**Background**
A security contractor guards factories and storage yards at night, and its own workshop builds and repairs its equipment. It needs a wheeled patrol robot that drives set rounds outdoors and in halls, shows the guard room what it sees, and can put out a small fire before anyone arrives.

**Goals**
- Patrol at 5 km/h for 8 hours on a 48 V supply, at an average of 150 W.
- See from at least 1.05 m up, over railings, with day and thermal cameras. Fold or lower to 1.2 m overall for the van.
- Aim and fire up to two extinguishing cartridges, from 5° down to 20° up.
- Climb 15° ramps and cross 15 mm door sills.
- Build cost of about €40,000 each at 50 a year, with little money tied up in tooling.

**Constraints**
- At most 950 mm wide, and 900 mm long in driving pose, to turn and park in the charging bays.
- At most 110 kg without payload.
- Payload: 0.5 kg of extra sensors beside the cameras, 1 kg at each cartridge position, and 200 N of gear set down on its top.
- Cartridges are 55 mm in diameter and 250 mm long, fired electrically through contacts in their base.
- The existing dock has two contacts, 50 mm apart and 270 mm above the floor.
- Stop within 1 m on level ground from patrol speed. Hold on the 15° ramp with the power lost.
- Emergency stop to ISO 13850, within reach from behind. It must also stop when its front touches someone.
- Works in rain.
- A guard with hand tools must be able to change a damaged wheel on site.

# The design

**What the ramp asks of the wheels**

I size for the heaviest case: 110 kg plus 22.9 kg of payload, or 132.9 kg. On 15° the slope pulls with 132.9 × 9.81 × sin 15° = 337 N. With 136 mm tyres that is 337 × 0.068 = 23 N m over all wheels. On the level, each of six wheels carries 217 N.

**Turning in a bay without dragging tyres**

Tracks or fixed wheels would be simpler, but both turn by sliding sideways. With axles 290 mm apart, four corner wheels dragged at a grip of 0.8 resist with 4 × 0.8 × 217 × 0.29 = 201 N m. Overcoming that takes 7.5 N m from every wheel, more than a motor of this size gives continuously. So all six wheels steer, ±90°. About 44° at the corners lets the robot turn on the spot with its wheels rolling.

Turning a standing wheel takes about 0.8 × 217 × √(50²/8 + 8²) = 3.4 N m. The steering gearmotor gives 10 N m, and 20 at its peak, which covers a wheel that briefly carries three times its share.

**One corner, used six times**

A chain or shaft would have to cross both the steering axis and the suspension. A hub motor avoids that: 5.5 N m each makes 33 N m in all, against 23. If two wheels carry little on the ramp, the other four still give 48 N m at their peak. At 235 rpm the robot does 6.0 km/h.

The wheel hangs in a fork of 40 × 5 mm steel bar. A side force of 174 N acts 148 mm below its crown, which gives about 77 MPa in the two legs. At three times the wheel's share it is 232 MPa, right at the yield of S235, so a thicker bar or S355 must be worked out. The fork's kingpin turns in two angular contact bearings in a milled aluminium housing.

Two equal 80 mm arms keep the kingpin upright. From −12° to +17° they give 40 mm of wheel travel, 23 mm of it upward. The spring is 12 mm short of its free length at rest, so it pushes with 12 × 14.4 = 173 N, or 119 N at the wheel. The payload lowers the 99 kg robot by about 6 mm and leaves over 17 mm for a 15 mm sill, the last 6 mm of it against a rubber buffer. At 110 kg it sinks by about 8 mm and leaves 15.

**Raising the cameras above a 1.2 m limit**

A fixed mast fails on arithmetic: with the camera at 1.05 m, the spotlight above it reaches about 1.24 m. A telescopic mast would take hull space from the electronics and needs a sliding seal outdoors. I choose a neck with two 160 mm links on an 85 mm pedestal. Upright, the zoom camera is at 1,195 mm. Folded back, with the head tipped back by 40°, the top is at about 1,060 mm.

The moving links and laden head come to an estimated 4.9 kg. Taken at the full 320 mm, that is 15.4 N m. One joint design serves the neck's base, its middle and the head tilt. Its 0.25 N m motor and 120:1 strain wave set give about 21 N m after losses, and its 0.3 N m brake holds about 36 N m. The driver caps the peak at 50 N m. Two 4 mm dowels, 23 mm apart, could then take 2.2 kN each, which presses on a 4 mm aluminium plate with 136 MPa. Six screws help them. An idler bearing on the far side supports each joint at both ends.

The head pans on a bought hollow servo with a slip ring. The router sits in the head, so only 12 V and Ethernet cross that ring.

**Aiming the cartridges**

Each cartridge slides into a 60 mm aluminium tube with a 56 mm bore, up to a spring contact. The pod around it pitches from 10° down to 25° up. About 3 kg with its centre 35 mm from the axis needs 1 N m, and the servo gives 6. Screws from inside pass through a steel bracket on the frame and the hull skin into the servo, so the bracket takes the load and the thin wall is only clamped.

**Steel inside, sheet outside**

A moulded hull would look smoother, but 50 a year can't pay for the moulds. A welded frame of 25 × 2.5 mm steel tube takes the loads of wheels, neck and battery. Folded 2 mm aluminium panels keep the weather out. The deck overhangs the walls and presses on foam, and the service cover sits over an upstand.

The cost aim decides the rest too. Sheet parts are lasered and bent, and the six corners share their parts: 300 or more of each a year justify drilling jigs, but not castings. Only the double-curved head, the lidar's seat and the pod shoulders are printed in nylon powder. Most small cut parts that hands can reach are tumbled. Large panels need their edges brushed by hand.

**Stopping with and without power**

The motors are the service brake. At 3 N m a wheel they push back with 265 N. At full load that stops the robot in about 0.7 m from 6 km/h.

Each hub also holds a spring-applied brake of 10 N m, or 8 N m while it slips. Nose down on a ramp the rear wheels carry little, so I count only four: 40 N m to hold and 32 to stop, against 23.

The rear stop button and a rubber contact edge along the bumper feed one safety relay. It halts the drives at once and cuts their supply after 0.7 s, when the spring brakes close.

**Leads that move, and the order of building**

Each hub lead leaves through the hollow axle, runs up the fork, and hangs in a slack bow to a plug on the keel. The neck's two cables stand in bows behind its base joint. Their plugs are of one size but share no pole, so a swap connects nothing.

The frame is welded, reamed and coated first. Then come keel, battery, trays, side walls with pods, nose, rear panel, deck and bumper, and last the wheel corners and neck. To change a wheel module, a guard undoes two plugs and two pivot screws. The battery slides out behind the rear panel.

**Check against the brief**

- Width: met, 828 mm over the contact edge. Length: met, about 800 mm with the wheels at their worst angle. The scanners asked for below must keep within 950 and 900 mm too.
- Camera height and folded height: met, 1,195 and about 1,060 mm.
- Mass: 99 kg is specified, from the sum of the pieces. That is under 110 and leaves about 11 kg for the changes below; to be weighed with them.
- Speed: met, 6.0 km/h.
- Ramp: met on torque, for climbing and holding. A stop on the ramp without power takes about 1.4 m.
- Sills: met unladen, with 23 mm of travel; climbing takes 217 × 0.043 = 9.3 N m of a wheel's 12 at its peak. Laden at 110 kg there is no margin, and gear on the rear cover sinks the rear wheels further, so stiffer springs must be worked out.
- Running time: 48 V × 25 Ah = 1,200 Wh is exactly 8 h at 150 W. That average isn't shown: at their ratings, electronics, lamps and open wheel brakes take about 137 W, which leaves 13 W for driving and losses. A power budget must settle it. There is no reserve for cold or ageing; to be tested. A cold, aged pack will fall short, so a larger, heavier one must be sized by that test, with the scanners running.
- Payload: met on torque at neck and pods. The cover under 200 N is to be tested.
- Cartridge and aim: met, 56 mm bore, 10° down to 25° up.
- Dock: met, contacts 50 mm apart at 270 mm.
- Level stop: met by calculation. The stop button can be reached from behind, about 620 mm up. A yellow ring, 60 mm across, gives it the background that the olive panel lacks; its circuit is to be tested against ISO 13850.
- Front contact: missed, at the bumper and above it. The edge gives at most 10 mm, but the robot needs up to 0.7 m to stop, so it pushes on. The edge covers only a band about 110 mm above the floor, and there is none at the rear. Safety-rated laser scanners approved for outdoor use must stop it short of people, whichever way it drives, and the front above the bumper needs contact edges too.
- Rain: to be tested. The 3 mm leads of front lamps, pods, posts and bumper would sit loosely in bores of 4.5 or 8 mm, so each enters the hull through a 3 mm bore of its own, with a bead of sealant. One side wall serves both sides, so each has an unused lamp's three holes, which rubber plugs close.
- Wheel change: met with hand tools. Each site keeps a spare module, and a jack to go under the frame.
- Cost: not costed. Quotes and shop hours must be added up against the €40,000. Folded panels, shared corners and joints, and printed instead of moulded covers serve it.

There are three more weak spots, and all stay open. The open neck links can pinch a finger, and only the torque limit protects it. At 50 mm from a joint, 50 N m still presses with 1 kN, and no cover keeps fingers out where the links fold. So the scanners must see all round the robot, and halt the neck while anyone is within reach of it. The steering coupling has about 0.7° of play each way, which a clamped one must take out. Only the controller keeps the folded head clear of the hull, so the neck needs stops or buffers.

The model that follows has no scanners, no contact edges above the bumper, no larger battery, no stronger forks, no stiffer springs, no clamped steering coupling and no neck stops yet. Their places, mass and power must be worked out, and all of them tested and costed, before its release.

design.py (build123d, millimetres) builds the pieces and their assembly, and ends with product, the parts list, where each made piece names the folder of its shop programs. Its other words: bodies: what moves as one, the first standing still; joins: how the copies of a body hold; joints: a tree, each at 0 in the pose drawn; stops: copies that meet at the end of a range; loops: pins that close a linkage; couples: gears, screws, belts and cables; rolls: how it runs on the floor; springs: their two ends; cables: drawn only; order: each copy with the way it comes from, and how far; show: about six seconds of the product at work; along: threaded on before the wire is fixed; bends: pressed aside as the other moves; carries: the load of its use; yearly: how many are made in a year; spec: the ratings, loads, sizes and flows of such a product; drives: what moves each axis; tools: tool points with their payload. Part 1 of 5:

FILE: design.py
"""Six-wheel security patrol robot with a folding neck. It faces -y."""
import math
from collections import defaultdict
from contextlib import contextmanager

from build123d import *


UP, DOWN, RIGHT, LEFT, BACK, FRONT = (0, 0, 1), (0, 0, -1), (1, 0, 0), (-1, 0, 0), (0, 1, 0), (0, -1, 0)
SIDES = (1, -1)
ON = (Align.CENTER, Align.CENTER, Align.MIN)
UNDER = (Align.CENTER, Align.CENTER, Align.MAX)


def spot(x, y, z, way=UP):
    """A place on a face whose normal is way: where a hole starts or a screw's head bears."""
    return Location(Plane((x, y, z), z_dir=way))


def corners(x, y):
    return [(a * x, b * y) for a in SIDES for b in SIDES]


def ring(pcd, count, start=0):
    return [(pcd / 2 * math.cos(a), pcd / 2 * math.sin(a)) for a in (math.radians(start + 360 * k / count) for k in range(count))]


def spots(points, z=0, way=UP):
    return [spot(x, y, z, way) for x, y in points]


def turn(side):
    """The left side is the right one turned round."""
    return Rot(0, 0, 0 if side > 0 else 180)


def mirrored(half):
    """An outline from its right half."""
    return [*half, *[(-x, y) for x, y in reversed(half)]]


# Standard parts
PITCH = {2.5: 0.45, 3: 0.5, 4: 0.7, 5: 0.8, 6: 1}
CLEAR = {2.5: 2.9, 3: 3.4, 4: 4.5, 5: 5.5, 6: 6.6}  # ISO 273, medium
HEADS = {"ISO4762": {2.5: (4.5, 2.5), 3: (5.5, 3), 4: (7, 4), 5: (8.5, 5)}, "ISO7380": {2.5: (4.7, 1.3), 3: (5.7, 1.65), 4: (7.6, 2.2), 5: (9.5, 2.75)}, "ISO10642": {3: (6.72, 1.86)}}
HEX_KEY = {2.5: 1.5, 3: 2, 4: 2.5, 5: 3}
CLINCH_HOLE, STANDOFF_HOLE, STANDOFF_H = 5.4, 4.2, 8  # self-clinching M4 nut and M3 stand-off
RIVET_NUTS = {4: (6, 9, 11.5), 5: (7, 10, 12.5)}  # countersunk: hole, head, length
INSERT_L = {3: 5, 4: 6, 6: 8}
BEARINGS = {"6202": (15, 21.4, 35, 11), "7004": (20, 27, 42, 12), "688": (8, 10.6, 16, 5), "685": (5, 6.9, 11, 5), "6706": (30, 32.5, 37, 4), "roller": (25, 32, 41, 8)}  # bore, inner ring, outside, width
SEAT_FIT = 0.01  # the interference of a bearing's ring in an N7 housing or on a k5 shaft
SONAR_HOLE, GROMMET_HOLE, LEAD_HOLE, TRAY_HOLE, PLUG_T = 18, 12, 8, 25, 3
LEAD_D, SLEEVE_HOLE, SLEEVE_L = 5, 7, 8  # a motor's lead, and the rubber bush that seals it
DOWEL_D, DOWEL_L, SHORT_DOWEL_L = 4, 12, 8  # ISO 8734
DOWEL_SEAT = 3.98  # reamed, for a drive fit
DOWEL_SLOT = 5  # the second dowel of a pair stands in a slot that points at the first
PULL_DOWEL_D, PULL_DOWEL_THREAD = 3.96, (2, 3)  # slides into that seat; the thread that draws it out, and its depth
SMALL_PLUG, LARGE_PLUG, SOCKET_H, SOCKET_BACK, PLUG_REACH = 12, 16, 10, 16, 34  # round connectors M12 and M16; a socket's panel thread is 4 larger
CLIP_T, CLIP_REACH = 1.2, 10.5  # P-clip: its band; cable to screw
GASKET_T, GASKET_SEAT = 2, 1.4  # closed-cell foam, squeezed by 30 %
WASHER_T = 1.6  # ISO 7089, M6

# Running gear
AXLE_PITCH, KING_X, SCRUB = 290, 297, 8  # axle to axle; kingpin from the centre line; wheel outboard of its kingpin
TOE = (32, 0, 45)  # front, middle, rear: parked toe-in
STEER_LIMIT, STEER_STOP, STOP_PIN_R, STOP_GROOVE = 90, 94, 25, (5, 4)  # the controller's limit; the groove that the stop pin runs in: half its angle, radius, width and depth
TYRE_D, TYRE_W, TREAD_BLOCKS = 136, 50, 24
RIM_D, RIM_HALF, RIM_LIP_D, RIM_WALL = 108, 22, 114, 3
MAGNET_D, AIR_GAP_D, STACK_HALF, STATOR_BORE = 96, 84, 16, 20
HUB_SLOTS, HUB_SLOT_R, TOOTH_W, SLOT_LINER, END_TURN_H = 27, (25, 39.5), 4.2, 0.1, 3  # parallel teeth with 30 turns each, under 30 poles
HUB_SEAT, HUB_SEAL, HUB_BOSS_D = {1: 21, -1: 26}, (15, 26, 4), 44  # the bearings' inner faces, outboard and inboard; lip seal
HUB_HALF = {s: HUB_SEAT[s] + BEARINGS["6202"][3] + HUB_SEAL[2] + 0.5 for s in SIDES}
SPIGOT_Z, HUB_RING, HUB_GROOVE = 17.5, (93, 1.5), (93.7, 18.9, 21)  # the cover's spigot, its O-ring, and the groove: root, from, to
DRUM_BORE, DRUM_DEEP, DRUM_HEX = 88, 13, 41  # room for the brake, round the hexagon that drives its discs
WHEEL_BRAKE_D, WHEEL_BRAKE_Z = 83, (-20, -38)  # it goes in through the magnet ring
WHEEL_DISC_Z, WHEEL_DISC_T, WHEEL_DISC_AIR = (-32.5, -35.5), 1.6, 0.2  # two discs with a plate between them
HUB_SCREWS = ring(102, 6)
FORK_HALF = {s: HUB_HALF[s] + 1.5 for s in SIDES}
FORK_SEAT_DEEP, FORK_SEAT_TOP, AXLE_PLAY = 0.5, 9, 0.2  # the legs are milled inside after bending, and the axle's shoulders slide in between
FORK_SEAT = {s: FORK_HALF[s] + FORK_SEAT_DEEP for s in SIDES}
AXLE_SHOULDER = {s: FORK_SEAT[s] - AXLE_PLAY / 2 for s in SIDES}
AXLE_HALF = {s: FORK_HALF[s] + 21 for s in SIDES}
AXLE_THREAD, AXLE_FLATS, AXLE_BORE, AXLE_WINDOW = 12, 10, 6, (-20, 10, 5)  # M12 x 1, hollow for the lead, whose cores leave by a window: middle, length, width
FORK_T, FORK_TOP, FORK_TIP, FORK_W, FORK_CORNER, FORK_SLOT = 5, 80, -13, 40, 8, AXLE_FLATS + 0.2
FORK_CLIP = Location(Plane((-FORK_HALF[-1] - FORK_T, 0, 57), x_dir=BACK, z_dir=LEFT))  # holds the hub's lead on the inboard leg
KING_SCREWS = ring(36, 4, 45)
KING_Z = TYRE_D / 2 + FORK_TOP
KING_PILOT, KING_FLANGE_D, KING_FLANGE_T, KING_SEAL, KING_SHOULDER = 12, 58, 7, (25, 42, 6), 17
KING_NUT_Z, KING_NUT_H, KING_THREAD_END, KING_L, KING_SLOT_W, KING_SLOT_DEEP = 41, 7.7, 51, 58, 6.1, 7
CIRCLIP_T, CIRCLIP_GROOVE, CIRCLIP_Z = 1.75, (44.5, 1.85), KING_Z + KING_SHOULDER  # DIN 472, 42; the lower bearing stands on it
BLOCK, BLOCK_Z, BLOCK_H, BLOCK_THROAT, BLOCK_MOUTH, BLOCK_SHOULDER = 60, 157, 51, 36, 40, 2  # the mouth takes the nut's 38 mm socket, then centres the motor
BLOCK_SEAT_DEEP = KING_Z + KING_NUT_Z - BLOCK_Z
BLOCK_SIDE_SCREWS = [(x, z) for x in (-22, 22) for z in (9, 29)]
BLOCK_DOWELS = [(x, 19) for x in (-22, 22)]
MOTOR_SCREWS, MOTOR_H, MOTOR_D, MOTOR_FLANGE_T, MOTOR_TANG = corners(21.5, 21.5), 72, 50, 6, 5.96
LID_SCREWS, COVER_T, COVER_PORT_Z, COVER_PORT_W = [(0, -16), (0, 16)], 2, 13, 10
ARM_L, ARM_T, ARM_W, DAMPER_ARM, ARM_WINDOW_R, ARM_WINDOW = 80, 16, 57.6, 55, 6, (29, 30, 34)  # window: middle, length, width
PIVOTS = [(150, 128), (172, 190)]  # inner pivots of the lower and upper arm
PIVOT_D, BUSH_D, BUSH_L, PLATE_T = 8, 10, 10, 5
TRAVEL = (-12, 17)  # arm angle, droop to bump
DAMPER_L, DAMPER_EYE_W, SPRING_SEAT, SPRING_D, SPRING_WIRE, SPRING_COILS, BUFFER_L = 90, 12, 13, 24, 3.2, 8, 13
DAMPER_HEAD_Y, DAMPER_BOLTS, DAMPER_SPACER, ARM_BOSS_D, ARM_BOSS_L = 55, (90, 35), 7.5, 15, 13.5  # under the bolts' heads; upper and lower shoulder; upper spacer; the lower arm's boss
DAMPER_Y, DAMPER_SOCKET = DAMPER_HEAD_Y - DAMPER_EYE_W / 2 - 0.25, DAMPER_BOLTS[1] - DAMPER_HEAD_Y + ARM_W / 2 + ARM_BOSS_L  # the lower shoulder stands in the boss
DAMPER_TOP = (PIVOTS[0][0] + DAMPER_ARM, PIVOTS[0][1] + DAMPER_L)
HANGER = [(148, 207), (153, 207), (153, 230), (208, 230), (215, 223), (215, 210), (184, 200), (184, 184), (161, 122), (154, 117), (143, 117), (138, 124), (126, 173), (126, 182), (148, 182)]
KNUCKLE = [(327, 157), (327, 204), (247, 204), (241, 197), (241, 184), (220, 133), (220, 122), (226, 117), (236, 117), (267, 157)]

# Frame: square steel tube, welded
TUBE, TUBE_WALL = 25, 2.5
RAIL_X, RAIL_Z, RAIL_L = 135.5, 194.5, 660
FLOOR_Z, FLOOR_TUBES = RAIL_Z + TUBE / 2, (-232, -135, 135, 232)
UPRIGHT_Y, DECK_Z, DECK_T = 160, 692, 3
TOP_Z = DECK_Z - TUBE / 2
WALL_SCREW_Z, WALL_TOP_SCREW_Y = (228, 315, 532), 135
KEEL_SCREW_X, KEEL_SCREW_Y = 131.5, (-210, -80, 80, 210)
DECK_SCREW_Y = (-150, -55, 55, 150)
RUNNER_X = 80  # the battery slides on two tubes, flush with the floor tubes

# Bumper, sensor posts and guards
SHELF, SHELF_Z, SHELF_T = [(153, -385), (280, -385), (280, -340), (222, -340), (222, -255), (153, -255)], 230, 8
POST_X, POST_Y, POST_W, POST_D, POST_H, POST_SONAR_Z = 192, -343, 50, 70, 129, 114
GUARD_Y, GUARD_Z, GUARD_L, GUARD_BAR, GUARD_END, GUARD_WALL = -360, (255, 291, 327), 138, (15, 10), (20, 15), 1.5
STAY_X, STAY_Y, STAY_W, STAY_D, STAY_SCREW_X, STAY_ACCESS = 253, -375, 50, 20, 12, 10.5
BUMPER_Z, BUMPER_D, BUMPER_H, BUMPER_HALF, BUMPER_R, BUMPER_SWEEP, BUMPER_END = 111, 40, 20, 280, 150, 28, 56
BUMPER_Y = STAY_Y - STAY_D / 2 - BUMPER_D / 2
EDGE_T, EDGE_H = 10, 18  # the rubber contact edge on the bumper's face

# Hull
SKIN, HULL_X, HULL_Y, SKIRT_Z, KNEE_Z, SLOPE, LIP = 2, 150, 260, 208, 535, 25, 18
EDGE_BREAK = 0.25  # brushed onto the open edges of pieces that are too large to tumble
BRUSH_MISSES = 10  # edges up to this long, in the notches beside a lip, stay as cut
SLOPE_L = (DECK_Z - KNEE_Z) / math.cos(math.radians(SLOPE))
DECK_Y = HULL_Y - SLOPE_L * math.sin(math.radians(SLOPE))
CHEEK = Location(Plane.XZ.offset(HULL_Y))  # the nose's upright face: x across, y up
SHOULDER = CHEEK * Pos(0, KNEE_Z) * Rot(-SLOPE, 0, 0)  # its slope, from the knee up
KEEL_Z = 105
END_OUTLINE = [(70, KEEL_Z), (120, 172), (120, SKIRT_Z), (HULL_X, SKIRT_Z), (HULL_X, DECK_Z + 10)]
END_SCREW_X = 138
END_SCREWS = {s: [*[CHEEK * Pos(s * END_SCREW_X, z) for z in (228, 375, 505)], SHOULDER * Pos(s * END_SCREW_X, 150)] for s in SIDES}
KEEL, KEEL_TABS = [(68, KEEL_Z), (117, RAIL_Z - TUBE / 2 - SKIN), (139, RAIL_Z - TUBE / 2 - SKIN)], (45, 240)
KEEL_PORT_Z, KEEL_DRAIN_Y, KEEL_DRAIN_D = 155, (-235, -80, 80, 235), 6  # the hub motors' sockets, and drains
EAVES, RETURN_Y, DECK_SEAL_W, DECK_SEAL_T, DECK_SEAL_GAP = (2, 6), UPRIGHT_Y + TUBE / 2 + 1, 9, 3, 2  # the deck overhangs the walls, and squeezes foam on the end panels' top lips
NOSE_SENSOR_Z = 345
NOSE_SONARS = [CHEEK * Pos(s * 113, NOSE_SENSOR_Z) for s in SIDES]
NOSE_CAMERAS, NOSE_CAMERA_SCREWS = [CHEEK * Pos(s * 80, NOSE_SENSOR_Z) for s in SIDES], corners(12, 11)
STRIP_X, STRIP_W, STRIP_T, STRIP_LOW, STRIP_HIGH = 97, 14, 9, 388, 84
STRIP_BASE_W, STRIP_BASE_T, STRIP_PORT = 38, 6, CHEEK * Pos(0, 450, -SKIN)
STRIP_SCREWS = [row * Pos(s * 14, 0) for row in (CHEEK * Pos(0, 405), CHEEK * Pos(0, 505), SHOULDER * Pos(0, 72)) for s in SIDES]
SADDLES, SADDLE_SCREWS = [CHEEK * Pos(s * 110, 295) for s in SIDES], [(-7, 0), (7, 0)]
LAMP_X, LAMP_Y, LAMP_Z, LAMP_W, LAMP_H, LAMP_D = 111, -258, 637, 72, 52, 44
LAMP_BRACKET_V, LAMP_BRACKET_W, LAMP_BRACKET_T, LAMP_SCREW_Y = 131, 40, 3, -268
SPINE_X, SPINE_Y, SPINE_KNEE_Z, SPINE_FOOT = 50, -314, 542, (-282, 109)
SPINE_TOP_Y = SPINE_Y + (DECK_Z - SPINE_KNEE_Z) * math.tan(math.radians(SLOPE))
SPINE_LIP, SPINE_SCREW_X, SPINE_SCREW_Z = (150, 527), 63, (175, 290, 395, 505)
SPINE_SCREWS = [CHEEK * Pos(s * SPINE_SCREW_X, z) for s in SIDES for z in SPINE_SCREW_Z]
RECESS_Y, RECESS_TOP, RECESS_FLOOR, CHIN_TOP, CHIN_LOW, SPEAKER_Z = -279, 500, 338, 306, 179, 372
LIDAR_Y, LIDAR_D, LIDAR_TILT, LIDAR_SEAT, PLINTH_T, PLINTH_APEX_Z, LIDAR_BANDS = -272, 86, 10, 8, 12, 612, (8, 48, 16)  # base, window, cap
LIDAR = Pos(0, LIDAR_Y, DECK_Z + PLINTH_T + LIDAR_SEAT) * Rot(LIDAR_TILT, 0, 0)
PLINTH = [(50, -302), (22, -328)]
PLINTH_SCREWS, LIDAR_SCREWS, LIDAR_PORT_Y = [(-34, -222), (34, -222)], [(-14, 0), (14, 0)], 4
BROW = Pos(0, SPINE_Y + HULL_Y, SPINE_KNEE_Z - KNEE_Z) * SHOULDER  # the spine's slope, from its knee up
APRON, APRON_T, APRON_SCREWS = [(4, 72), (42, 106), (42, 150)], 3, [BROW * Pos(s * 34, 114) for s in SIDES]  # the plinth's flange on that slope
PANNIER_X, PANNIER_Y, PANNIER_ROOT_Y, PANNIER_Z, PANNIER_H = 260, 156, 248, 340, 181
PANNIER = [(HULL_X + 1.5, -PANNIER_ROOT_Y), (PANNIER_X - SKIN, -PANNIER_Y), (PANNIER_X - SKIN, PANNIER_Y), (HULL_X + 1.5, PANNIER_ROOT_Y)]
DOOR, DOOR_OPENING, DOOR_SCREWS = (298, 171), (250, 135), corners(138, 68)
PANNIER_SCREW_Y, PANNIER_SCREW_IN, PANNIER_SONAR_Z = (-195, 0, 195), 13, 390
VENT_Z, VENT_SLOTS, VENT_W, VENT_SLANT = 453, [(-25, 60), (0, 48), (25, 60)], 7, 14  # slots: height, length
FILTER, FILTER_SCREWS = (92, 66, 6), corners(40, 25)
SIDE_LAMP = (-185, 560, 11)  # y, z, slant
SIDE_LAMP_L, SIDE_LAMP_SCREWS = 110, [(-42, 0), (42, 0)]
WHEEL_PORT_Y, WHEEL_PORT_Z = (-195, 75, 195), 275  # the steering motors' sockets
POST_PORT, POD_PORT_Z = (228, 305), 570  # grommets for the leads of posts, bumper and pods
HATCH_X, HATCH_Y, HATCH_H = 148, (36, 169), 20
OPENING, COAMING_H, FOAM_W, FOAM_T = (200, 90), 14.5, 10, 5  # under the hatch; the coaming sinks 1.5 into the foam
BUTTON_AT, NECK_PORT_Y, NECK_PORT_X = (105, -126), -24, 16
FANS, FAN_SCREWS = [CHEEK * Pos(s * 55, 462) for s in SIDES], corners(35.75, 35.75)  # 80 mm fans
STOP_AT, CHARGE_AT, CHARGE_SCREWS = SHOULDER * Pos(0, 95), CHEEK * Pos(0, 270), [(-50, 0), (50, 0)]

# Electrics
BATTERY, BATTERY_FOOT_T, STUD_D = (220, 240, 168), 3, 8
BATTERY_STUDS, BATTERY_SCREWS = ([(s * RUNNER_X, FLOOR_TUBES[k]) for s in SIDES] for k in (1, 3))
TRAY_Z, TRAY_X, TRAY_Y, TRAY_RIM, TRAY_PORT = (442, 540), RAIL_X - TUBE / 2 - 2, 185, 18, (92, 60)
LEDGE_W, LEDGE_LUG, LEDGE_SCREWS = 15, 16, [(98, -160), (98, 130)]  # the upper ledges lie end for end, so that a driver passes their lugs
UNITS = {"Wheel driver": (112, 90, 34), "Computer": (150, 130, 52), "Motion controller": (70, 100, 26), "Router": (70, 100, 26), "Converter": (74, 110, 36),
         "Contactor": (50, 70, 56), "Safety relay": (46, 100, 50), "Precharge unit": (50, 70, 30), "Brake chopper": (130, 90, 40), "Neck driver": (48, 34, 16)}  # width, length, height
BOARDS = {"Fuse board": (130, 90), "Lamp board": (90, 60)}
BOARD_T, BOARD_HOLE, BOARD_MARGIN = 1.6, 3.2, 5
FUSE_INLET, FUSE_OUTLETS = (44, 32), [(x, -34) for x in (-44, -22, 0, 22, 44)]  # neck, three wheel drivers, pods
LAMP_INLET, LAMP_CONTROL, LAMP_OUTLETS = (-26, 22), (20, 22), [(x, -22) for x in (-27, -9, 9, 27)]  # hull: strips, work lamps, side lamps, fans; head: spotlight, infrared lamp, two beacons
WHEEL_DRIVER_Y = (-160, 0, 160)
TRAY_LOAD = ({"Converter": (-38, 100), "Contactor": (42, 120), "Safety relay": (42, 15), "Precharge unit": (-38, -10), "Brake chopper": (0, -115)},
             {"Fuse board": (0, 112), "Computer": (0, -10), "Motion controller": (-50, -132), "Lamp board": (40, -135)})  # the fuses stand under the hatch

# Pods
POD_Z, POD_PITCH, POD_LIMITS, POD_X, POD_RISE = 636, 8, (-10, 25), 235, 27
POD_FRONT, POD_L, POD_HEX, POD_T = -128, 300, [(45, 0), (27, 46)], 1.5
BULKHEAD_T, BARREL_D, BARREL_WALL = 10, 60, 2
POD_BOLTS, POD_SERVO_D, POD_SERVO_L, CRADLE_T, CRADLE_HALF, CRADLE_TOP = [(0, -70), (0, 70)], 60, 36, 3, 90, 24
POD_SERVO_SCREWS, POD_OUTPUT_SCREWS, POD_SERVO_PORT = corners(17, 17), corners(9, 9), 28  # the port lays the servo's sockets open to the inside
POD_BRACKET_W, POD_BRACKET_DROP, POD_DRAIN_D, POD_DRAIN_L = 80, 36, SLEEVE_HOLE, POD_L - 22  # the drain, which the firing lead shares: from the muzzle
POD_SHOULDER, POD_SHOULDER_SCREWS = (220, 98, 33), [(-72, 0), (72, 0)]
CANISTER_D, CANISTER_L, CONTACT_D = 55, 250, 12  # it slides in loose, up to the breech
KEEPER_X, KEEPER_L, KEEPER_W, KEEPER_T = 36, 10, 10, 2  # a tab under a thumb screw holds it there
POD_RAIL, POD_RAIL_DROP, SIGHT_Y = (24, -168, 85, 6), 10, 45  # width, from, to, thickness

# Neck
NECK_Y, PEDESTAL_H, LINK_L, NECK_LEAN, NECK_BEND = -76, 85, 160, 20, 55
NECK_LIMITS = {"neck base": (-70, 30), "neck middle": (-90, 50), "head tilt": (-60, 70), "head pan": (-175, 175)}
# The controller also keeps base + middle between -110 and +60, and base + middle + tilt between -90 and +70, so that the head clears lidar, hatch and stop button
NECK_T, OUTER_X, INNER_X, FRONT_T, BAR, BAR_SCREW_X = 4, 41, 36, 3, 12, 20
LOWER_W, UPPER_W, PEDESTAL_W = 54, 50, 56
LOWER_BARS, UPPER_BARS, PEDESTAL_BARS = (48, 108), (56, 104), (-45,)
LOWER_FRONT, UPPER_FRONT, PEDESTAL_FRONT = (19, 123), (48, 130), (1 - PEDESTAL_H, -20)
NECK_DRIVER_S = 80
FOOT_T, FOOT_BOLTS, FOOT_SIDE_Y = 12, corners(15, 19), 19
YOKE_H, YOKE_W, YOKE_PLAY = 42, 56, 0.6  # the play lets the yoke over the joint; its screws then draw the idler stub out to it

# Neck joint, z from the output face
JOINT_D, JOINT_START, JOINT_END = 64, OUTER_X - INNER_X, OUTER_X + INNER_X
SPLINE_D, SPLINE_W, SPLINE_PCD, CUP_L, CUP_BOSS_D, CUP_PD, WAVE_HUB, WAVE_HUB_D = 60, 6.5, 54, 21.4, 27.2, 43.18, 4.6, 18.8  # strain wave set, size 17
CUP_WALL = 0.012 * CUP_PD
CUP_BOSS_T = 7 * CUP_WALL
CASE_SCREWS, SPLINE_SCREWS, CUP_SCREWS, OUTPUT_SCREWS = ring(SPLINE_PCD, 6, 30), ring(SPLINE_PCD, 12), ring(19, 6), ring(17, 6, 30)
TIE_SCREWS, TIE_HOLE, TIE_SEAT, OUTPUT_DOWELS = ring(SPLINE_PCD + 0.5, 3, 90), 2.7, 5, ring(23, 2)  # three screws pass through the spline and tie the housings together
SPLINE_BOLTS = [p for k, p in enumerate(SPLINE_SCREWS) if k % 4 != 3]
CUP_Z, CUP_BORE, CUP_WASHER_T = 16, 11, 2
NOSE_Z = CUP_Z - 3  # the nose bearing stands proud of the hub and centres the cup
SPLINE_Z = CUP_Z + CUP_L
WAVE_END = SPLINE_Z + SPLINE_W + WAVE_HUB
SET_SCREWS = [spot(x, y, SPLINE_W + WAVE_HUB / 2, (x, y, 0)) for x, y in ((WAVE_HUB_D / 2, 0), (0, -WAVE_HUB_D / 2))]
SEAM_Z, SEAM_RECESS = SPLINE_Z + 3, (1.2, 0.8)  # the housings meet face to face; width and depth of the recess for an O-ring of 1 mm cord
STACK_Z, STACK_L, STATOR_D, ROTOR_BORE = 49, 8, 50, 26  # frameless motor 50 x 8
WALL_Z, BRAKE_Z, BRAKE_D, BRAKE_L, BRAKE_SCREWS = 62, 67, 40, 9, ring(33, 3, 60)
JOINT_PORT_Z, BRAKE_FLAT, RATIO, END_FLOAT, TIE_Z = 72, 2.5, 120, 0.2, WALL_Z + 0.5
LEAD_SLOT = (19, 23, 8, 16)  # motor and encoder leads pass beside the brake: from and to radius, width, depth

# Head, from the tilt axis. Rows: y, half width, bottom, top.
HEAD_ROWS = [(-126, 46, 60, 162), (-100, 53, 57, 181), (-65, 57, 55, 194), (-25, 59, 55, 201), (15, 60, 58, 204), (50, 58, 70, 206), (78, 54, 102, 210), (104, 50, 150, 215)]
HEAD_WALL, HEAD_FRONT_WALL, FACE_T, BEZEL_H = 2.5, 7, 3, 5
WINDOWS = {"Zoom": (4, 95, 54, 46), "Thermal": (-14, 139, 38, 32)}  # x, z, bezel, camera
IR_LAMP_AT, IR_LAMP_D = (21, 146), 14
FACE_SCREWS = [(-36, 146), (36, 146), (-29, 75), (29, 75)]
CAMERA_EARS, CAMERA_BOSS_D, CAMERA_BOSS_H, CAMERA_EAR_T = (225, 345), 8, 6, 2  # the cameras are screwed on from behind
CAP_ROW, CAP_RIM, CAP_FLANGE_T, CAP_SCREWS = HEAD_ROWS[-2], 12, 4.5, [(x, 156 + z) for x, z in corners(44, 28)]  # the back of the head comes off, with the radio on it
CAP_FLOOR_RISE, CAP_SILL_RISE, CAP_TRIM = 3, 7, 2  # the cap's underside is steep: its room and its opening begin higher, and its lower edge is cut back to a land
RIM_BOSS_D, RIM_BOSS_L = 8, 8  # behind the inserts for face and cap
CARRIER_W, CARRIER_Y, CARRIER_Z, CARRIER_LIP, CARRIER_SCREWS = 72, (-30, 95), 160, 20, [(-18, 172), (18, 172)]
ROUTER_AT, HEAD_BOARD_AT = Pos(0, 25, CARRIER_Z), Pos(0, 35, CARRIER_Z - SKIN) * Rot(0, 180, 90)
COLLAR_D, COLLAR_Z, PAN_SEAT_Z, PAN_SCREWS, PAN_OUTPUT_SCREWS = 94, 45, 70, ring(71, 4, 45), corners(13, 13)
EAR_X, EAR_Y, EAR_Z, EAR_D = 69, -84, 123, 30
DISC_X, DISC_Y, DISC_Z, DISC_D = 81, 45, 120, 58
AERIAL_AT, AERIAL_LEAN, AERIAL_L = (70, 50, 152), 8, 145
SPOT_AT, SPOT_RISE, CHIN_SENSOR_AT = (0, -3, 210), 44, (-12, -108, 55)


# Features that many pieces share

def holes(places, d, depth=8):
    with Locations(*places):
        Cylinder(d / 2, depth, align=UNDER, mode=Mode.SUBTRACT)


def tapped(places, d, depth):
    """Blind threads, with the drilled core running on under them."""
    holes(places, d, depth)
    holes(places, d - PITCH[d], depth + 2 * PITCH[d])


def rivet_holes(places, d):
    """For countersunk rivet nuts in a tube's wall."""
    hole, head, _ = RIVET_NUTS[d]
    with Locations(*places):
        CounterSinkHole(hole / 2, head / 2, 2 * TUBE_WALL, 90)


def dowel_holes(places, depth):
    """A round hole and a slot, both H7 across, for two dowels of another piece."""
    first, second = places
    holes([first], DOWEL_D, depth)
    face = Plane(second.position, x_dir=first.position - second.position, z_dir=Plane(second).z_dir)
    with BuildSketch() as slot:
        SlotOverall(DOWEL_SLOT, DOWEL_D)
    extrude(face * slot.sketch, -depth, mode=Mode.SUBTRACT)


def outline(points, radius=0):
    face = Face(Wire.make_polygon(points))
    face = face if face.normal_at().Z > 0 else Face(Wire.make_polygon(points[::-1]))
    return face.fillet_2d(radius, face.vertices()) if radius else face


def turned(profile):
    """Revolves an outline of (radius, z) about the z axis."""
    revolve(Plane.XZ * outline(profile), Axis.Z)


def shifted(path, by):
    """The path moved to its left."""
    ways = [(Vector(b) - Vector(a)).normalized() for a, b in zip(path, path[1:])]
    lefts = [Vector(-w.Y, w.X) for w in ways]
    return [Vector(p) + (a + b) * (by / (1 + a.dot(b))) for p, a, b in zip(path, lefts[:1] + lefts, lefts + lefts[-1:])]


def folded(path, t):
    """The section of a bent sheet: one face follows the path, the metal lies to its left, inside radii equal t."""
    turns = [(Vector(b) - Vector(a)).cross(Vector(c) - Vector(b)).Z for a, b, c in zip(path, path[1:], path[2:])]
    near, far = shifted(path, 0), shifted(path, t)
    with BuildLine() as edge:
        FilletPolyline(*near, radius=[2 * t if turn > 0 else t for turn in turns])
        FilletPolyline(*far, radius=[t if turn > 0 else 2 * t for turn in turns])
        Line(near[0], far[0])
        Line(near[-1], far[-1])
    return Face(Wire(edge.edges()))


def flange(a, b, normal, t, length):
    """Bends a lip off the sheet's outer edge a-b, square and away from normal. Seen from outside, the sheet lies left of a-b."""
    along = Vector(b) - Vector(a)
    out = along.normalized().cross(Vector(normal))
    section = Plane(a, x_dir=out, z_dir=Vector(normal).cross(out)) * folded([(-1, 0), (2 * t, 0), (2 * t, length)], t)
    extrude(section, along.length, dir=along.normalized())


def cut_edges(sheet, over=0):
    """The edges along a sheet's outline, slots and windows, on both sides, that are longer than over; not those of round holes."""
    beside = defaultdict(list)
    for face in sheet.faces():
        for edge in face.edges():
            beside[edge].append(face)
    sides = list(sheet.faces().sort_by(SortBy.AREA)[-2:])
    for face in sides:  # on round the bends
        for edge in face.edges():
            sides += [other for other in beside[edge] if other not in sides and other.normal_at(edge @ 0.5).dot(face.normal_at(edge @ 0.5)) > 0.999]
    return [edge for edge, faces in beside.items() if sum(face in sides for face in faces) == 1 and not edge.is_closed and edge.length > over]


def tube_section(w, h, wall):
    with BuildSketch() as section:
        RectangleRounded(w, h, wall)
        Rectangle(w - 2 * wall, h - 2 * wall, mode=Mode.SUBTRACT)
    return section.sketch


def threads(places, d, depth, male=False, pitch=1):
    return [{"male": male, "d": d, "pitch": PITCH.get(d, pitch), "from": tuple(p.position), "to": tuple((p * Pos(0, 0, -depth)).position)} for p in places]


def damper_length(angle):
    return math.hypot(DAMPER_ARM * (1 - math.cos(math.radians(angle))), DAMPER_L - DAMPER_ARM * math.sin(math.radians(angle)))


def unit_screws(name):
    w, l, _ = UNITS[name]
    return corners(w / 2 - 7, l / 2 - 7)[::1 if w > 100 else 3]


def board_screws(name):
    return corners(*(size / 2 - BOARD_MARGIN for size in BOARDS[name]))


def camera_screws(name):
    return [ring(WINDOWS[name][3] + CAMERA_BOSS_D + 1, 1, angle)[0] for angle in CAMERA_EARS]


def tray_screws(level):
    return [(s * x, s * SIDES[level] * y) for s in SIDES for x, y in LEDGE_SCREWS]


def facet(a, b, z, share=0.5):
    """A place on the pannier's wall between the plan's corners a and b: x along the wall, y up."""
    along = Vector(b) - Vector(a)
    return Location(Plane(Vector(a) + along * share + Vector(0, 0, z), x_dir=along, z_dir=(along.Y, -along.X, 0)))


def port_y(side, row):
    """Where along the hull a wheel's sockets are, and which way its plugs point."""
    y = WHEEL_PORT_Y[row] * (side if row == 1 else 1)
    return y, BACK if y < (row - 1) * AXLE_PITCH else FRONT


def keel_port(side, row):
    """A wheel's place on the keel's slanted side: x points along the keel, toward that wheel."""
    (x0, z0), (x1, z1) = KEEL[:2]
    y, way = port_y(side, row)
    return Location(Plane((side * (x0 + (x1 - x0) * (KEEL_PORT_Z - z0) / (z1 - z0)), y, KEEL_PORT_Z), x_dir=way, z_dir=(side * (z1 - z0), 0, x0 - x1)))


def wall_port(side, row):
    y, way = port_y(side, row)
    return Location(Plane((side * HULL_X, y, WHEEL_PORT_Z), x_dir=way, z_dir=(side, 0, 0)))


def pod_facet(side, y, inset=0):
    """A place in the middle of the pod's upper slanted face: x along the pod."""
    (x0, z0), (x1, z1) = POD_HEX
    return Location(Plane((side * (x0 + x1) / 2, y, (z0 + z1) / 2), x_dir=BACK, z_dir=(side * (z1 - z0), 0, x0 - x1))) * Pos(0, 0, -inset)


WALL = Location(Plane.YZ.offset(HULL_X))  # the right side wall's outer face: x backward, y up
PANNIER_SONARS = [facet(*PANNIER[:2], PANNIER_SONAR_Z, 0.48), facet(*PANNIER[1:3], PANNIER_SONAR_Z) * Pos(0, 0, SKIN), facet(*PANNIER[2:], PANNIER_SONAR_Z, 0.52)]
DOOR_AT = facet(*PANNIER[1:3], PANNIER_Z + PANNIER_H / 2)
VENTS = [facet(*PANNIER[k:k + 2], VENT_Z) * Rot(0, 0, (k - 1) * VENT_SLANT) for k in (0, 2)]
NECK_PORTS = {s: Location(Plane((s * NECK_PORT_X, NECK_PORT_Y, DECK_Z + DECK_T), x_dir=BACK, z_dir=UP)) for s in SIDES}
SIDE_LAMPS = {s: WALL * Pos(s * SIDE_LAMP[0], SIDE_LAMP[1]) * Rot(0, 0, s * SIDE_LAMP[2]) for s in SIDES}
WALL_SCREWS = [WALL * Pos(s * y, z) for s in SIDES for y, z in [*[(UPRIGHT_Y, z) for z in WALL_SCREW_Z], (WALL_TOP_SCREW_Y, TOP_Z)]]
WALL_PANNIER_SCREWS = [WALL * Pos(y, z) for y in PANNIER_SCREW_Y for z in (PANNIER_Z + PANNIER_SCREW_IN, PANNIER_Z + PANNIER_H - PANNIER_SCREW_IN)]
LAMP_PORTS = [SHOULDER * Pos(s * LAMP_X, 158) for s in SIDES]
LAMP_BRACKET_SCREWS = [SHOULDER * Pos(s * 11, LAMP_BRACKET_V) for s in SIDES]
POD_SCREW_Y = (POD_FRONT + BULKHEAD_T / 2, POD_FRONT + POD_L - BULKHEAD_T / 2)
HATCH_MIDDLE = Pos(0, sum(HATCH_Y) / 2)
HATCH_SCREWS = [(x, y + sum(HATCH_Y) / 2) for x, y in corners(115, 47.5)]
FACE = Location(Plane.XZ.offset(-HEAD_ROWS[0][0]))  # the head's front: x across, y up
NAPE = Location(Plane.XZ.offset(-CAP_ROW[0]))  # the seam of its cap, likewise
AERIALS = [Pos(s * AERIAL_AT[0], *AERIAL_AT[1:]) * Rot(AERIAL_LEAN, 0, 0) for s in SIDES]
HEAD_STUDS = [*AERIALS, Pos(*SPOT_AT), spot(*CHIN_SENSOR_AT, DOWN)]
FLIP = Rot(180, 0, 0)
RIM_INSERTS = [FACE * Pos(*p, -GASKET_SEAT) for p in FACE_SCREWS] + [NAPE * Pos(*p, GASKET_SEAT) * FLIP for p in CAP_SCREWS]


# Frame

def make_rail():
    with BuildPart() as rail:
        extrude(Plane.XZ * tube_section(TUBE, TUBE, TUBE_WALL), RAIL_L / 2, both=True)
        rivet_holes([spot(KEEL_SCREW_X - RAIL_X, y, -TUBE / 2, DOWN) for y in KEEL_SCREW_Y], 4)
    return rail.part


def make_floor_tube():
    with BuildPart() as tube:
        extrude(Plane.YZ * tube_section(TUBE, TUBE, TUBE_WALL), RAIL_X + TUBE / 2, both=True)
        rivet_holes([spot(x, 0, TUBE / 2) for x, _ in BATTERY_SCREWS], 5)
    return tube.part


def make_runner():
    with BuildPart() as tube:
        extrude(Plane.XZ * tube_section(*GUARD_END, GUARD_WALL), FLOOR_TUBES[2] - TUBE / 2, both=True)
    return tube.part


def make_upright():
    with BuildPart() as tube:
        extrude(tube_section(TUBE, TUBE, TUBE_WALL), DECK_Z - TUBE - FLOOR_Z)
        rivet_holes([spot(TUBE / 2, 0, z - FLOOR_Z, RIGHT) for z in WALL_SCREW_Z], 4)
    return tube.part


def make_ledge():
    inner = RAIL_X - TUBE / 2
    with BuildPart() as strip:
        with BuildSketch():
            with Locations((inner - LEDGE_W / 2, 0)):
                Rectangle(LEDGE_W, 2 * UPRIGHT_Y + TUBE)
            with Locations(*[(x + LEDGE_LUG / 2, y) for x, y in LEDGE_SCREWS]):
                SlotCenterToCenter(LEDGE_LUG, LEDGE_LUG)
        extrude(amount=PLATE_T / 2, both=True)
        holes(spots(LEDGE_SCREWS, PLATE_T / 2), 4)
    return strip.part


def make_top_rail():
    with BuildPart() as tube:
        extrude(Plane.XZ * tube_section(TUBE, TUBE, TUBE_WALL), UPRIGHT_Y + TUBE / 2, both=True)
        rivet_holes([spot(0, y, TUBE / 2) for y in DECK_SCREW_Y], 4)
        rivet_holes([spot(TUBE / 2, s * WALL_TOP_SCREW_Y, 0, RIGHT) for s in SIDES], 4)
    return tube.part


def make_neck_tube():
    with BuildPart() as tube:
        extrude(Plane.YZ * tube_section(TUBE, TUBE, TUBE_WALL), RAIL_X - TUBE / 2, both=True)
        rivet_holes([spot(x, 0, TUBE / 2) for x, y in FOOT_BOLTS if y > 0], 5)
    return tube.part


def make_hanger():
    with BuildPart() as plate:
        extrude(outline(HANGER), PLATE_T)
        holes(spots([*PIVOTS, DAMPER_TOP], PLATE_T), PIVOT_D)  # H7; each pair is welded on a 60 mm spacer, then reamed in line
    return plate.part


def make_pod_bracket():
    with BuildPart() as plate:
        extrude(outline(mirrored([(POD_BRACKET_W / 2 - 12, -POD_BRACKET_DROP), (POD_BRACKET_W / 2, 12 - POD_BRACKET_DROP), (POD_BRACKET_W / 2, DECK_Z - TUBE - POD_Z)])), PLATE_T)
        holes(spots(POD_SERVO_SCREWS, PLATE_T), 5)
        holes([spot(0, 0, PLATE_T)], POD_SERVO_PORT)
    return plate.part


def make_shelf():
    with BuildPart() as plate:
        extrude(outline(SHELF, 3), SHELF_T)
        holes(spots([(POST_X, POST_Y)], SHELF_T), 10)  # drains the post
        holes(spots([(STAY_X, STAY_Y)], SHELF_T), SLEEVE_HOLE)  # the contact edge's lead
    return plate.part


def make_sensor_post():
    with BuildPart() as post:
        extrude(tube_section(POST_W, POST_D, SKIN), POST_H)
        holes([spot(0, -POST_D / 2, POST_SONAR_Z, FRONT)], SONAR_HOLE)
        holes([spot(0, POST_D / 2, POST_SONAR_Z, BACK)], LEAD_HOLE)  # cable way
    return post.part


def make_post_cap():
    with BuildPart() as cap:
        with BuildSketch():
            RectangleRounded(POST_W, POST_D, SKIN)
        extrude(amount=SKIN)
    return cap.part


def make_guard_bar():
    with BuildPart() as bar:
        extrude(Plane.YZ * tube_section(*GUARD_BAR, GUARD_WALL), GUARD_L / 2, both=True)
    return bar.part


def make_guard_end():
    with BuildPart() as bar:
        extrude(tube_section(*GUARD_END, GUARD_WALL), (GUARD_Z[2] - GUARD_Z[0] + GUARD_BAR[1]) / 2, both=True)
    return bar.part


def make_bumper_stay():
    with BuildPart() as stay:
        extrude(Pos(0, 0, -BUMPER_H / 2) * tube_section(STAY_W, STAY_D, TUBE_WALL), SHELF_Z - BUMPER_Z + BUMPER_H / 2)
        holes([spot(s * STAY_SCREW_X, -STAY_D / 2, 0, FRONT) for s in SIDES], CLEAR[5])
        holes([spot(0, -STAY_D / 2, 0, FRONT)], LEAD_HOLE)  # the contact edge's lead
        holes([spot(s * STAY_SCREW_X, STAY_D / 2, 0, BACK) for s in SIDES], STAY_ACCESS)  # the screws' heads pass
    return stay.part


def bumper_path():
    reach = BUMPER_HALF + BUMPER_R * math.tan(math.radians(BUMPER_SWEEP / 2))
    tip = Vector(reach, 0) + Vector(reach - BUMPER_HALF + BUMPER_END, 0).rotate(Axis.Z, BUMPER_SWEEP)
    return [(-tip.X, tip.Y), (-reach, 0), (reach, 0), (tip.X, tip.Y)]


def bumper_end(side):
    return Pos(*bumper_path()[-1 if side > 0 else 0]) * Rot(0, 0, side * BUMPER_SWEEP) * Location(Plane(x_dir=BACK, z_dir=(side, 0, 0), origin=(0, 0, 0)))


def make_bumper():
    with BuildPart() as bumper:
        with BuildLine() as path:
            FilletPolyline(*bumper_path(), radius=BUMPER_R)
        sweep(bumper_end(-1) * tube_section(BUMPER_D, BUMPER_H, TUBE_WALL), path.wire())
        rivet_holes([spot(a * STAY_X + b * STAY_SCREW_X, BUMPER_D / 2, 0, BACK) for a, b in corners(1, 1)], 5)
        holes([spot(s * STAY_X, BUMPER_D / 2, 0, BACK) for s in SIDES], SLEEVE_HOLE, BUMPER_D)  # the contact edge's leads
    return bumper.part


# Suspension, steering and wheel

def make_arm():
    with BuildPart() as arm:
        with BuildSketch(Plane.XZ):
            with Locations((ARM_L / 2, 0)):
                SlotCenterToCenter(ARM_L, ARM_T)
        extrude(amount=ARM_W / 2, both=True)
        with BuildSketch():
            with Locations((ARM_WINDOW[0], 0)):
                RectangleRounded(*ARM_WINDOW[1:], ARM_WINDOW_R)
        extrude(amount=ARM_T, both=True, mode=Mode.SUBTRACT)
        holes([spot(x, ARM_W / 2, 0, BACK) for x in (0, ARM_L)], BUSH_D, ARM_W)
    return arm.part


def make_lower_arm():
    socket = spot(DAMPER_ARM, -ARM_W / 2 - ARM_BOSS_L, 0, FRONT)
    with BuildPart() as arm:
        add(make_arm())
        with Locations(socket):  # the boss reaches out to the damper's eye
            Cylinder(ARM_BOSS_D / 2, ARM_BOSS_L, align=UNDER)
        tapped([socket], 6, DAMPER_SOCKET + 13)
        holes([socket], PIVOT_D, DAMPER_SOCKET)  # H7, for the damper bolt's shoulder
    return arm.part


def make_knuckle_plate():
    with BuildPart() as plate:
        extrude(outline(KNUCKLE, 3), PLATE_T)
        holes([spot(x + ARM_L, z, PLATE_T) for x, z in PIVOTS], PIVOT_D)  # H7
        dowel_holes([spot(KING_X + x, BLOCK_Z + z, PLATE_T) for x, z in BLOCK_DOWELS], PLATE_T)
        holes([spot(KING_X + x, BLOCK_Z + z, PLATE_T) for x, z in BLOCK_SIDE_SCREWS], CLEAR[5])
    return plate.part


def make_steering_housing():
    with BuildPart() as block:
        Box(BLOCK, BLOCK, BLOCK_H, align=ON)
        holes([spot(0, 0, 0, DOWN)], BEARINGS["7004"][2] - SEAT_FIT, BLOCK_SEAT_DEEP)  # N7, for two 7004 bearings back to back and the lip seal
        holes([spot(0, 0, BLOCK_H)], BLOCK_THROAT, BLOCK_H)
        holes([spot(0, 0, BLOCK_H)], BLOCK_MOUTH, BLOCK_H - BLOCK_SEAT_DEEP - BLOCK_SHOULDER)
        holes([spot(0, 0, CIRCLIP_Z - BLOCK_Z)], *CIRCLIP_GROOVE)
        chamfer([end.inner_wires()[0].edge() for end in (block.faces().sort_by(Axis.Z)[k] for k in (0, -1))], 0.5)
        with BuildSketch():  # its ends are the steering's stops
            SlotArc(Edge.make_circle(STOP_PIN_R, start_angle=-STEER_STOP, end_angle=STEER_STOP), STOP_GROOVE[0])
        extrude(amount=STOP_GROOVE[1], dir=UP, mode=Mode.SUBTRACT)
        tapped(spots(MOTOR_SCREWS, BLOCK_H), 4, 10)
        tapped([spot(x, s * BLOCK / 2, z, (0, s, 0)) for s in SIDES for x, z in BLOCK_SIDE_SCREWS], 5, 11)
        holes([spot(x, s * BLOCK / 2, z, (0, s, 0)) for s in SIDES for x, z in BLOCK_DOWELS], DOWEL_SEAT, DOWEL_L - PLATE_T)
    return block.part


def make_steering_cover():
    with BuildPart() as cover:
        extrude(tube_section(BLOCK, BLOCK, COVER_T), MOTOR_H)
        with BuildSketch(Plane.YZ.offset(-BLOCK / 2)):  # open below, so that it drops over the motor's lead
            SlotCenterToCenter(2 * COVER_PORT_Z, COVER_PORT_W, rotation=90)
        extrude(amount=COVER_T, mode=Mode.SUBTRACT)
    return cover.part


def make_steering_lid():
    with BuildPart() as lid:
        with BuildSketch():
            RectangleRounded(BLOCK, BLOCK, COVER_T)
        extrude(amount=COVER_T)
        holes(spots(LID_SCREWS, COVER_T), CLEAR[4])
    return lid.part


def kingpin_profile():
    pilot, flange_r, seal, thread = KING_PILOT / 2 - 0.05, KING_FLANGE_D / 2, KING_SEAL[0] / 2, BEARINGS["7004"][0] / 2
    seat = thread + SEAT_FIT / 2
    return [(0, -4), (pilot - 0.5, -4), (pilot, -3.5), (pilot, 0), (flange_r - 0.5, 0), (flange_r, 0.5), (flange_r, KING_FLANGE_T - 0.5), (flange_r - 0.5, KING_FLANGE_T), (seal, KING_FLANGE_T),
            (seal, KING_SHOULDER - 1), (seal - 0.5, KING_SHOULDER), (seat, KING_SHOULDER), (seat, KING_NUT_Z - 2), (thread - 0.8, KING_NUT_Z - 2), (thread - 0.8, KING_NUT_Z), (thread, KING_NUT_Z),
            (thread, KING_THREAD_END - 1.5), (thread - 1.5, KING_THREAD_END), (thread - 1.5, KING_L - 0.5), (thread - 2, KING_L), (0, KING_L)]


def make_kingpin():
    with BuildPart() as pin:
        turned(kingpin_profile())  # M20 x 1 for the lock nut
        with Locations((0, 0, KING_L)):
            Box(KING_SLOT_W, KING_FLANGE_D, KING_SLOT_DEEP, align=UNDER, mode=Mode.SUBTRACT)
        holes(spots(KING_SCREWS, KING_FLANGE_T), 5, KING_FLANGE_T)
        holes([spot(STOP_PIN_R, 0, KING_FLANGE_T)], DOWEL_SEAT, KING_FLANGE_T)
    return pin.part

def make_fork():
    outer, inner = (s * (FORK_HALF[s] + FORK_T) for s in SIDES)
    with BuildPart() as fork:
        extrude(Plane.XZ * folded([(outer, FORK_TIP), (outer, FORK_TOP), (inner, FORK_TOP), (inner, FORK_TIP)], FORK_T), FORK_W / 2, both=True)
        with BuildSketch(Plane.YZ):
            add(outline(mirrored([(FORK_W / 2 - FORK_CORNER, FORK_TIP), (FORK_W / 2, FORK_TIP + FORK_CORNER), (FORK_W / 2, FORK_TOP + 1)])))
            with Locations((0, AXLE_THREAD / 2)):  # slot for the axle's flats
                Rectangle(FORK_SLOT, 30, align=(Align.CENTER, Align.MAX), mode=Mode.SUBTRACT)
        extrude(amount=1 - inner, both=True, mode=Mode.INTERSECT)
        with Locations((-FORK_SEAT[-1], 0, FORK_TIP)):  # seats for the axle's shoulders
            Box(sum(FORK_SEAT.values()), FORK_W, FORK_SEAT_TOP - FORK_TIP, align=(Align.MIN, Align.CENTER, Align.MIN), mode=Mode.SUBTRACT)
        holes([FORK_CLIP * Pos(CLIP_REACH, 0)], 4, FORK_T)
        holes([spot(a - SCRUB, b, FORK_TOP) for a, b in KING_SCREWS], CLEAR[5], FORK_T)
        holes([spot(-SCRUB, 0, FORK_TOP)], KING_PILOT + 0.2, FORK_T)
    return fork.part


def axle_profile():
    core, seat, end = (STATOR_BORE + 0.05) / 2, (BEARINGS["6202"][0] + SEAT_FIT) / 2, AXLE_THREAD / 2

    def half(s):
        shoulder, leg, tip = HUB_SEAT[s], AXLE_SHOULDER[s], AXLE_HALF[s]
        return [(r, s * z) for r, z in ((core, shoulder - 0.5), (core - 0.5, shoulder), (seat, shoulder), (seat, leg - 0.8), (seat - 0.5, leg), (end - 0.8, leg), (end - 0.8, leg + 2), (end, leg + 2),
                                        (end, tip - 0.8), (end - 0.8, tip), (0, tip))]

    return [*reversed(half(-1)), *half(1)]


def make_axle():
    middle, length, width = AXLE_WINDOW
    end = spot(0, 0, -AXLE_HALF[-1], DOWN)
    with BuildPart() as axle:
        turned(axle_profile())
        for s in SIDES:
            with Locations(*[(a * (AXLE_FLATS / 2 + 2), 0, s * AXLE_HALF[s]) for a in SIDES]):
                Box(4, AXLE_THREAD, 2 * (AXLE_HALF[s] - AXLE_SHOULDER[s]), mode=Mode.SUBTRACT)
        holes([end], AXLE_BORE, AXLE_HALF[-1] - STACK_HALF + 2)
        holes([end], SLEEVE_HOLE, SLEEVE_L)
        with BuildSketch(Plane.XZ):
            with Locations((0, middle)):
                SlotOverall(length, width, rotation=90)
        extrude(amount=-STATOR_BORE, mode=Mode.SUBTRACT)
    return axle.part


def hub_side(side, *dish):
    """The outside of a wheel face, from the tyre's lip over the dish to the seats of lip seal and bearing."""
    seat, seal, face, end = (BEARINGS["6202"][2] - SEAT_FIT) / 2, HUB_SEAL[1] / 2, RIM_HALF + RIM_WALL, HUB_HALF[side]
    floor = HUB_SEAT[side] + BEARINGS["6202"][3]
    return [(r, side * z) for r, z in ((RIM_LIP_D / 2, RIM_HALF), (RIM_LIP_D / 2, face - 0.5), (RIM_LIP_D / 2 - 0.5, face), *dish, (seal + 0.5, end), (seal, end - 0.5), (seal, floor), (seat, floor))]


def hub_shell_profile():
    seat, bore, drum, wall, end = (BEARINGS["6202"][2] - SEAT_FIT) / 2, MAGNET_D / 2, DRUM_BORE / 2, -HUB_SEAT[-1], HUB_HALF[-1]
    outside = hub_side(-1, (drum + RIM_WALL, RIM_HALF + RIM_WALL), (drum + RIM_WALL, end - 1), (drum + RIM_WALL - 1, end))
    return [*outside, (seat, wall - 0.5), (seat + 0.5, wall), (drum, wall), (drum, -STACK_HALF), (bore, -STACK_HALF), (bore, RIM_HALF - 0.8), (bore + 0.3, RIM_HALF),
            (RIM_D / 2 - 0.5, RIM_HALF), (RIM_D / 2, RIM_HALF - 0.5), (RIM_D / 2, -RIM_HALF)]


def make_hub_shell():
    with BuildPart() as shell:
        turned(hub_shell_profile())
        with BuildSketch(Plane.XY.offset(-HUB_SEAT[-1])):
            Circle(DRUM_BORE / 2)
            RegularPolygon(DRUM_HEX / 2, 6, major_radius=False, rotation=30, mode=Mode.SUBTRACT)
        extrude(amount=-DRUM_DEEP, mode=Mode.SUBTRACT)
        tapped(spots(HUB_SCREWS, RIM_HALF), 3, 9)
    return shell.part


def hub_cover_profile():
    seat, spigot, inner = (BEARINGS["6202"][2] - SEAT_FIT) / 2, MAGNET_D / 2 - 0.02, RIM_HALF - 2
    root, start, end = HUB_GROOVE
    outside = hub_side(1, (spigot - 4, RIM_HALF + RIM_WALL), (HUB_BOSS_D / 2, HUB_HALF[1]))
    return [*outside, (seat, inner + 0.5), (seat + 0.5, inner), (spigot - 4, inner), (spigot - 4, SPIGOT_Z), (spigot - 0.4, SPIGOT_Z), (spigot, SPIGOT_Z + 0.4),
            (spigot, start), (root / 2, start), (root / 2, end), (spigot, end), (spigot, RIM_HALF)]


def make_hub_cover():
    with BuildPart() as cover:
        turned(hub_cover_profile())
        holes(spots(HUB_SCREWS, RIM_HALF + RIM_WALL), CLEAR[3])
    return cover.part


# Hull, modelled about the middle of the floor

def make_side_wall(brushed=True):
    y, lean = HULL_Y - 3 * SKIN, math.radians(SLOPE)
    knee = KNEE_Z - 3 * SKIN * math.tan(lean / 2)
    edge = [(y, SKIRT_Z), (y, knee), (y - (DECK_Z - knee) * math.tan(lean), DECK_Z)]
    rim = mirrored(edge)
    with BuildPart() as wall:
        extrude(WALL * outline(rim), -SKIN)
        for k in (0, 1, 3, 4):
            a, b = (Vector(HULL_X, *p) for p in rim[k:k + 2])
            way, (start, end) = (b - a).normalized(), (9 if p.Z == DECK_Z else 3 for p in (a, b))
            flange(a + way * start, b - way * end, RIGHT, SKIN, LIP + 2 * SKIN)
        with BuildSketch(Plane(WALL)):  # air and cables pass to the pannier
            with Locations((0, PANNIER_Z + PANNIER_H / 2)):
                RectangleRounded(270, 110, 15)
        extrude(amount=-SKIN, mode=Mode.SUBTRACT)
        holes([*WALL_SCREWS, *WALL_PANNIER_SCREWS, *[WALL * Pos(x, POD_Z + z) for x, z in POD_SERVO_SCREWS + POD_SHOULDER_SCREWS]], CLEAR[4], SKIN)
        holes([lamp * Pos(*p) for lamp in SIDE_LAMPS.values() for p in SIDE_LAMP_SCREWS], CLEAR[3], SKIN)
        holes([WALL * Pos(0, POD_Z)], POD_SERVO_PORT, SKIN)
        holes([WALL * Pos(0, POD_PORT_Z), *SIDE_LAMPS.values()], LEAD_HOLE, SKIN)
        holes([WALL * Pos(y, WHEEL_PORT_Z) for y in WHEEL_PORT_Y], SMALL_PLUG + 4.3, SKIN)
        holes([WALL * Pos(s * POST_PORT[0], POST_PORT[1]) for s in SIDES], GROMMET_HOLE, SKIN)
        holes([*END_SCREWS[1], *[Rot(0, 0, 180) * p for p in END_SCREWS[-1]]], CLINCH_HOLE, 2 * SKIN)
        if brushed:
            chamfer(cut_edges(wall, BRUSH_MISSES), EDGE_BREAK)
    return wall.part


def end_panel():
    """The blank of the face and of the rear panel."""
    top = DECK_Z - DECK_SEAL_GAP
    with BuildPart() as panel:
        extrude(Plane.YZ * folded([(-RETURN_Y, top), (-DECK_Y - DECK_SEAL_GAP * math.tan(math.radians(SLOPE)), top), (-HULL_Y, KNEE_Z), (-HULL_Y, KEEL_Z)], SKIN), HULL_X, both=True)
        extrude(Plane.XZ * outline(mirrored(END_OUTLINE)), HULL_Y + 1, mode=Mode.INTERSECT)
        with Locations(*[(s * HULL_X, -RETURN_Y, top) for s in SIDES]):  # the top lip goes between the side walls
            Box(2 * SKIN + 2, 2 * DECK_SEAL_W + 1, 3 * SKIN, mode=Mode.SUBTRACT)
        holes([*END_SCREWS[1], *END_SCREWS[-1]], CLEAR[4], SKIN)
        holes(NOSE_SONARS, SONAR_HOLE, SKIN)
    return panel.part


def strip_section(outside, inside, margin):
    """A band along the face and over its knee, between two heights above it."""
    tip = (SHOULDER * Pos(0, STRIP_HIGH + margin)).position
    path = [(-HULL_Y, STRIP_LOW - margin), (-HULL_Y, KNEE_Z), (tip.Y, tip.Z)]
    return outline([*shifted(path, inside), *shifted(path, outside)[::-1]])


def make_face_panel(brushed=True):
    with BuildPart() as panel:
        add(end_panel())
        holes(NOSE_CAMERAS, 16, SKIN)
        holes([c * Pos(*p) for c in NOSE_CAMERAS for p in NOSE_CAMERA_SCREWS] + [Pos(s * STRIP_X, 0) * p for s in SIDES for p in STRIP_SCREWS], CLEAR[3], SKIN)
        holes([saddle * Pos(*p) for saddle in SADDLES for p in SADDLE_SCREWS], CLEAR[3], SKIN)
        for s in SIDES:  # the warning strips stand out through these slots
            extrude(Plane.YZ.offset(s * STRIP_X) * strip_section(1, -2 * SKIN, 1.5), STRIP_W / 2 + 0.3, both=True, mode=Mode.SUBTRACT)
        holes(LAMP_PORTS, LEAD_HOLE, SKIN)
        holes([Pos(s * LAMP_X, 0) * p for s in SIDES for p in LAMP_BRACKET_SCREWS] + SPINE_SCREWS, CLINCH_HOLE, SKIN)
        holes([CHEEK * Pos(0, SPEAKER_Z), SHOULDER * Pos(0, 95)], 72, SKIN)  # behind the spine
        if brushed:
            chamfer(cut_edges(panel), EDGE_BREAK)
    return panel.part


def make_rear_panel(brushed=True):
    with BuildPart() as panel:
        add(end_panel())
        with BuildSketch(*[Plane(f) for f in FANS]):
            with GridLocations(1, 9, 1, 7):
                SlotOverall(60, 5)
        extrude(amount=-SKIN, mode=Mode.SUBTRACT)
        holes([f * Pos(*p) for f in FANS for p in FAN_SCREWS] + [CHARGE_AT * Pos(*p) for p in CHARGE_SCREWS], CLEAR[4], SKIN)
        holes([STOP_AT], 22.3, SKIN)  # IEC 60947-5-1, 22 mm
        holes([CHARGE_AT], 16, SKIN)
        if brushed:
            chamfer(cut_edges(panel), EDGE_BREAK)
    return panel.part


def make_keel(brushed=True):
    slant = (Vector(KEEL[1][0], 0, KEEL[1][1]) - Vector(KEEL[0][0], 0, KEEL[0][1])).normalized()
    with BuildPart() as keel:
        extrude(Plane.XZ * folded([*[(-x, z) for x, z in reversed(KEEL)], *KEEL], SKIN), HULL_Y - SKIN - 0.5, both=True)
        for s in SIDES:  # the rim is cut back between its tabs, for the hangers
            rim = Plane(Vector(KEEL[1][0], 0, KEEL[1][1]) - slant * 4.5, x_dir=BACK, z_dir=slant)
            with Locations(turn(s) * Location(rim)):
                with GridLocations(sum(KEEL_TABS), 1, 3, 1):
                    Box(2 * KEEL_TABS[0], 60, 40, align=ON, mode=Mode.SUBTRACT)
        holes([spot(s * KEEL_SCREW_X, y, KEEL[1][1], DOWN) for s in SIDES for y in KEEL_SCREW_Y], CLEAR[4], SKIN)
        holes([spot(a, y + b, KEEL_Z, DOWN) for y in WHEEL_DRIVER_Y for a, b in unit_screws("Wheel driver")], CLEAR[3], SKIN)
        holes([keel_port(s, row) for s in SIDES for row in range(3)], LARGE_PLUG + 4.3, SKIN)
        holes([spot(0, y, KEEL_Z, DOWN) for y in KEEL_DRAIN_Y], KEEL_DRAIN_D, SKIN)
        if brushed:
            chamfer(cut_edges(keel), EDGE_BREAK)
    return keel.part


def make_deck(brushed=True):
    with BuildPart() as deck:
        with BuildSketch():
            RectangleRounded(2 * (HULL_X + EAVES[0]), 2 * (DECK_Y + EAVES[1]), 2)
            with Locations(HATCH_MIDDLE):
                RectangleRounded(OPENING[0] - 3 * SKIN, OPENING[1] - 3 * SKIN, 5, mode=Mode.SUBTRACT)
        extrude(amount=DECK_T)
        holes([spot(s * RAIL_X, y, DECK_T) for s in SIDES for y in DECK_SCREW_Y], CLEAR[4])
        holes([spot(x, NECK_Y + y, DECK_T) for x, y in FOOT_BOLTS], CLEAR[5])
        holes(spots(HATCH_SCREWS, DECK_T), CLINCH_HOLE)
        holes([spot(s * NECK_PORT_X, NECK_PORT_Y, DECK_T) for s in SIDES], LARGE_PLUG + 4.3)
        holes([spot(*BUTTON_AT, DECK_T)], 16.2)
        if brushed:
            chamfer(cut_edges(deck), EDGE_BREAK)
    return deck.part
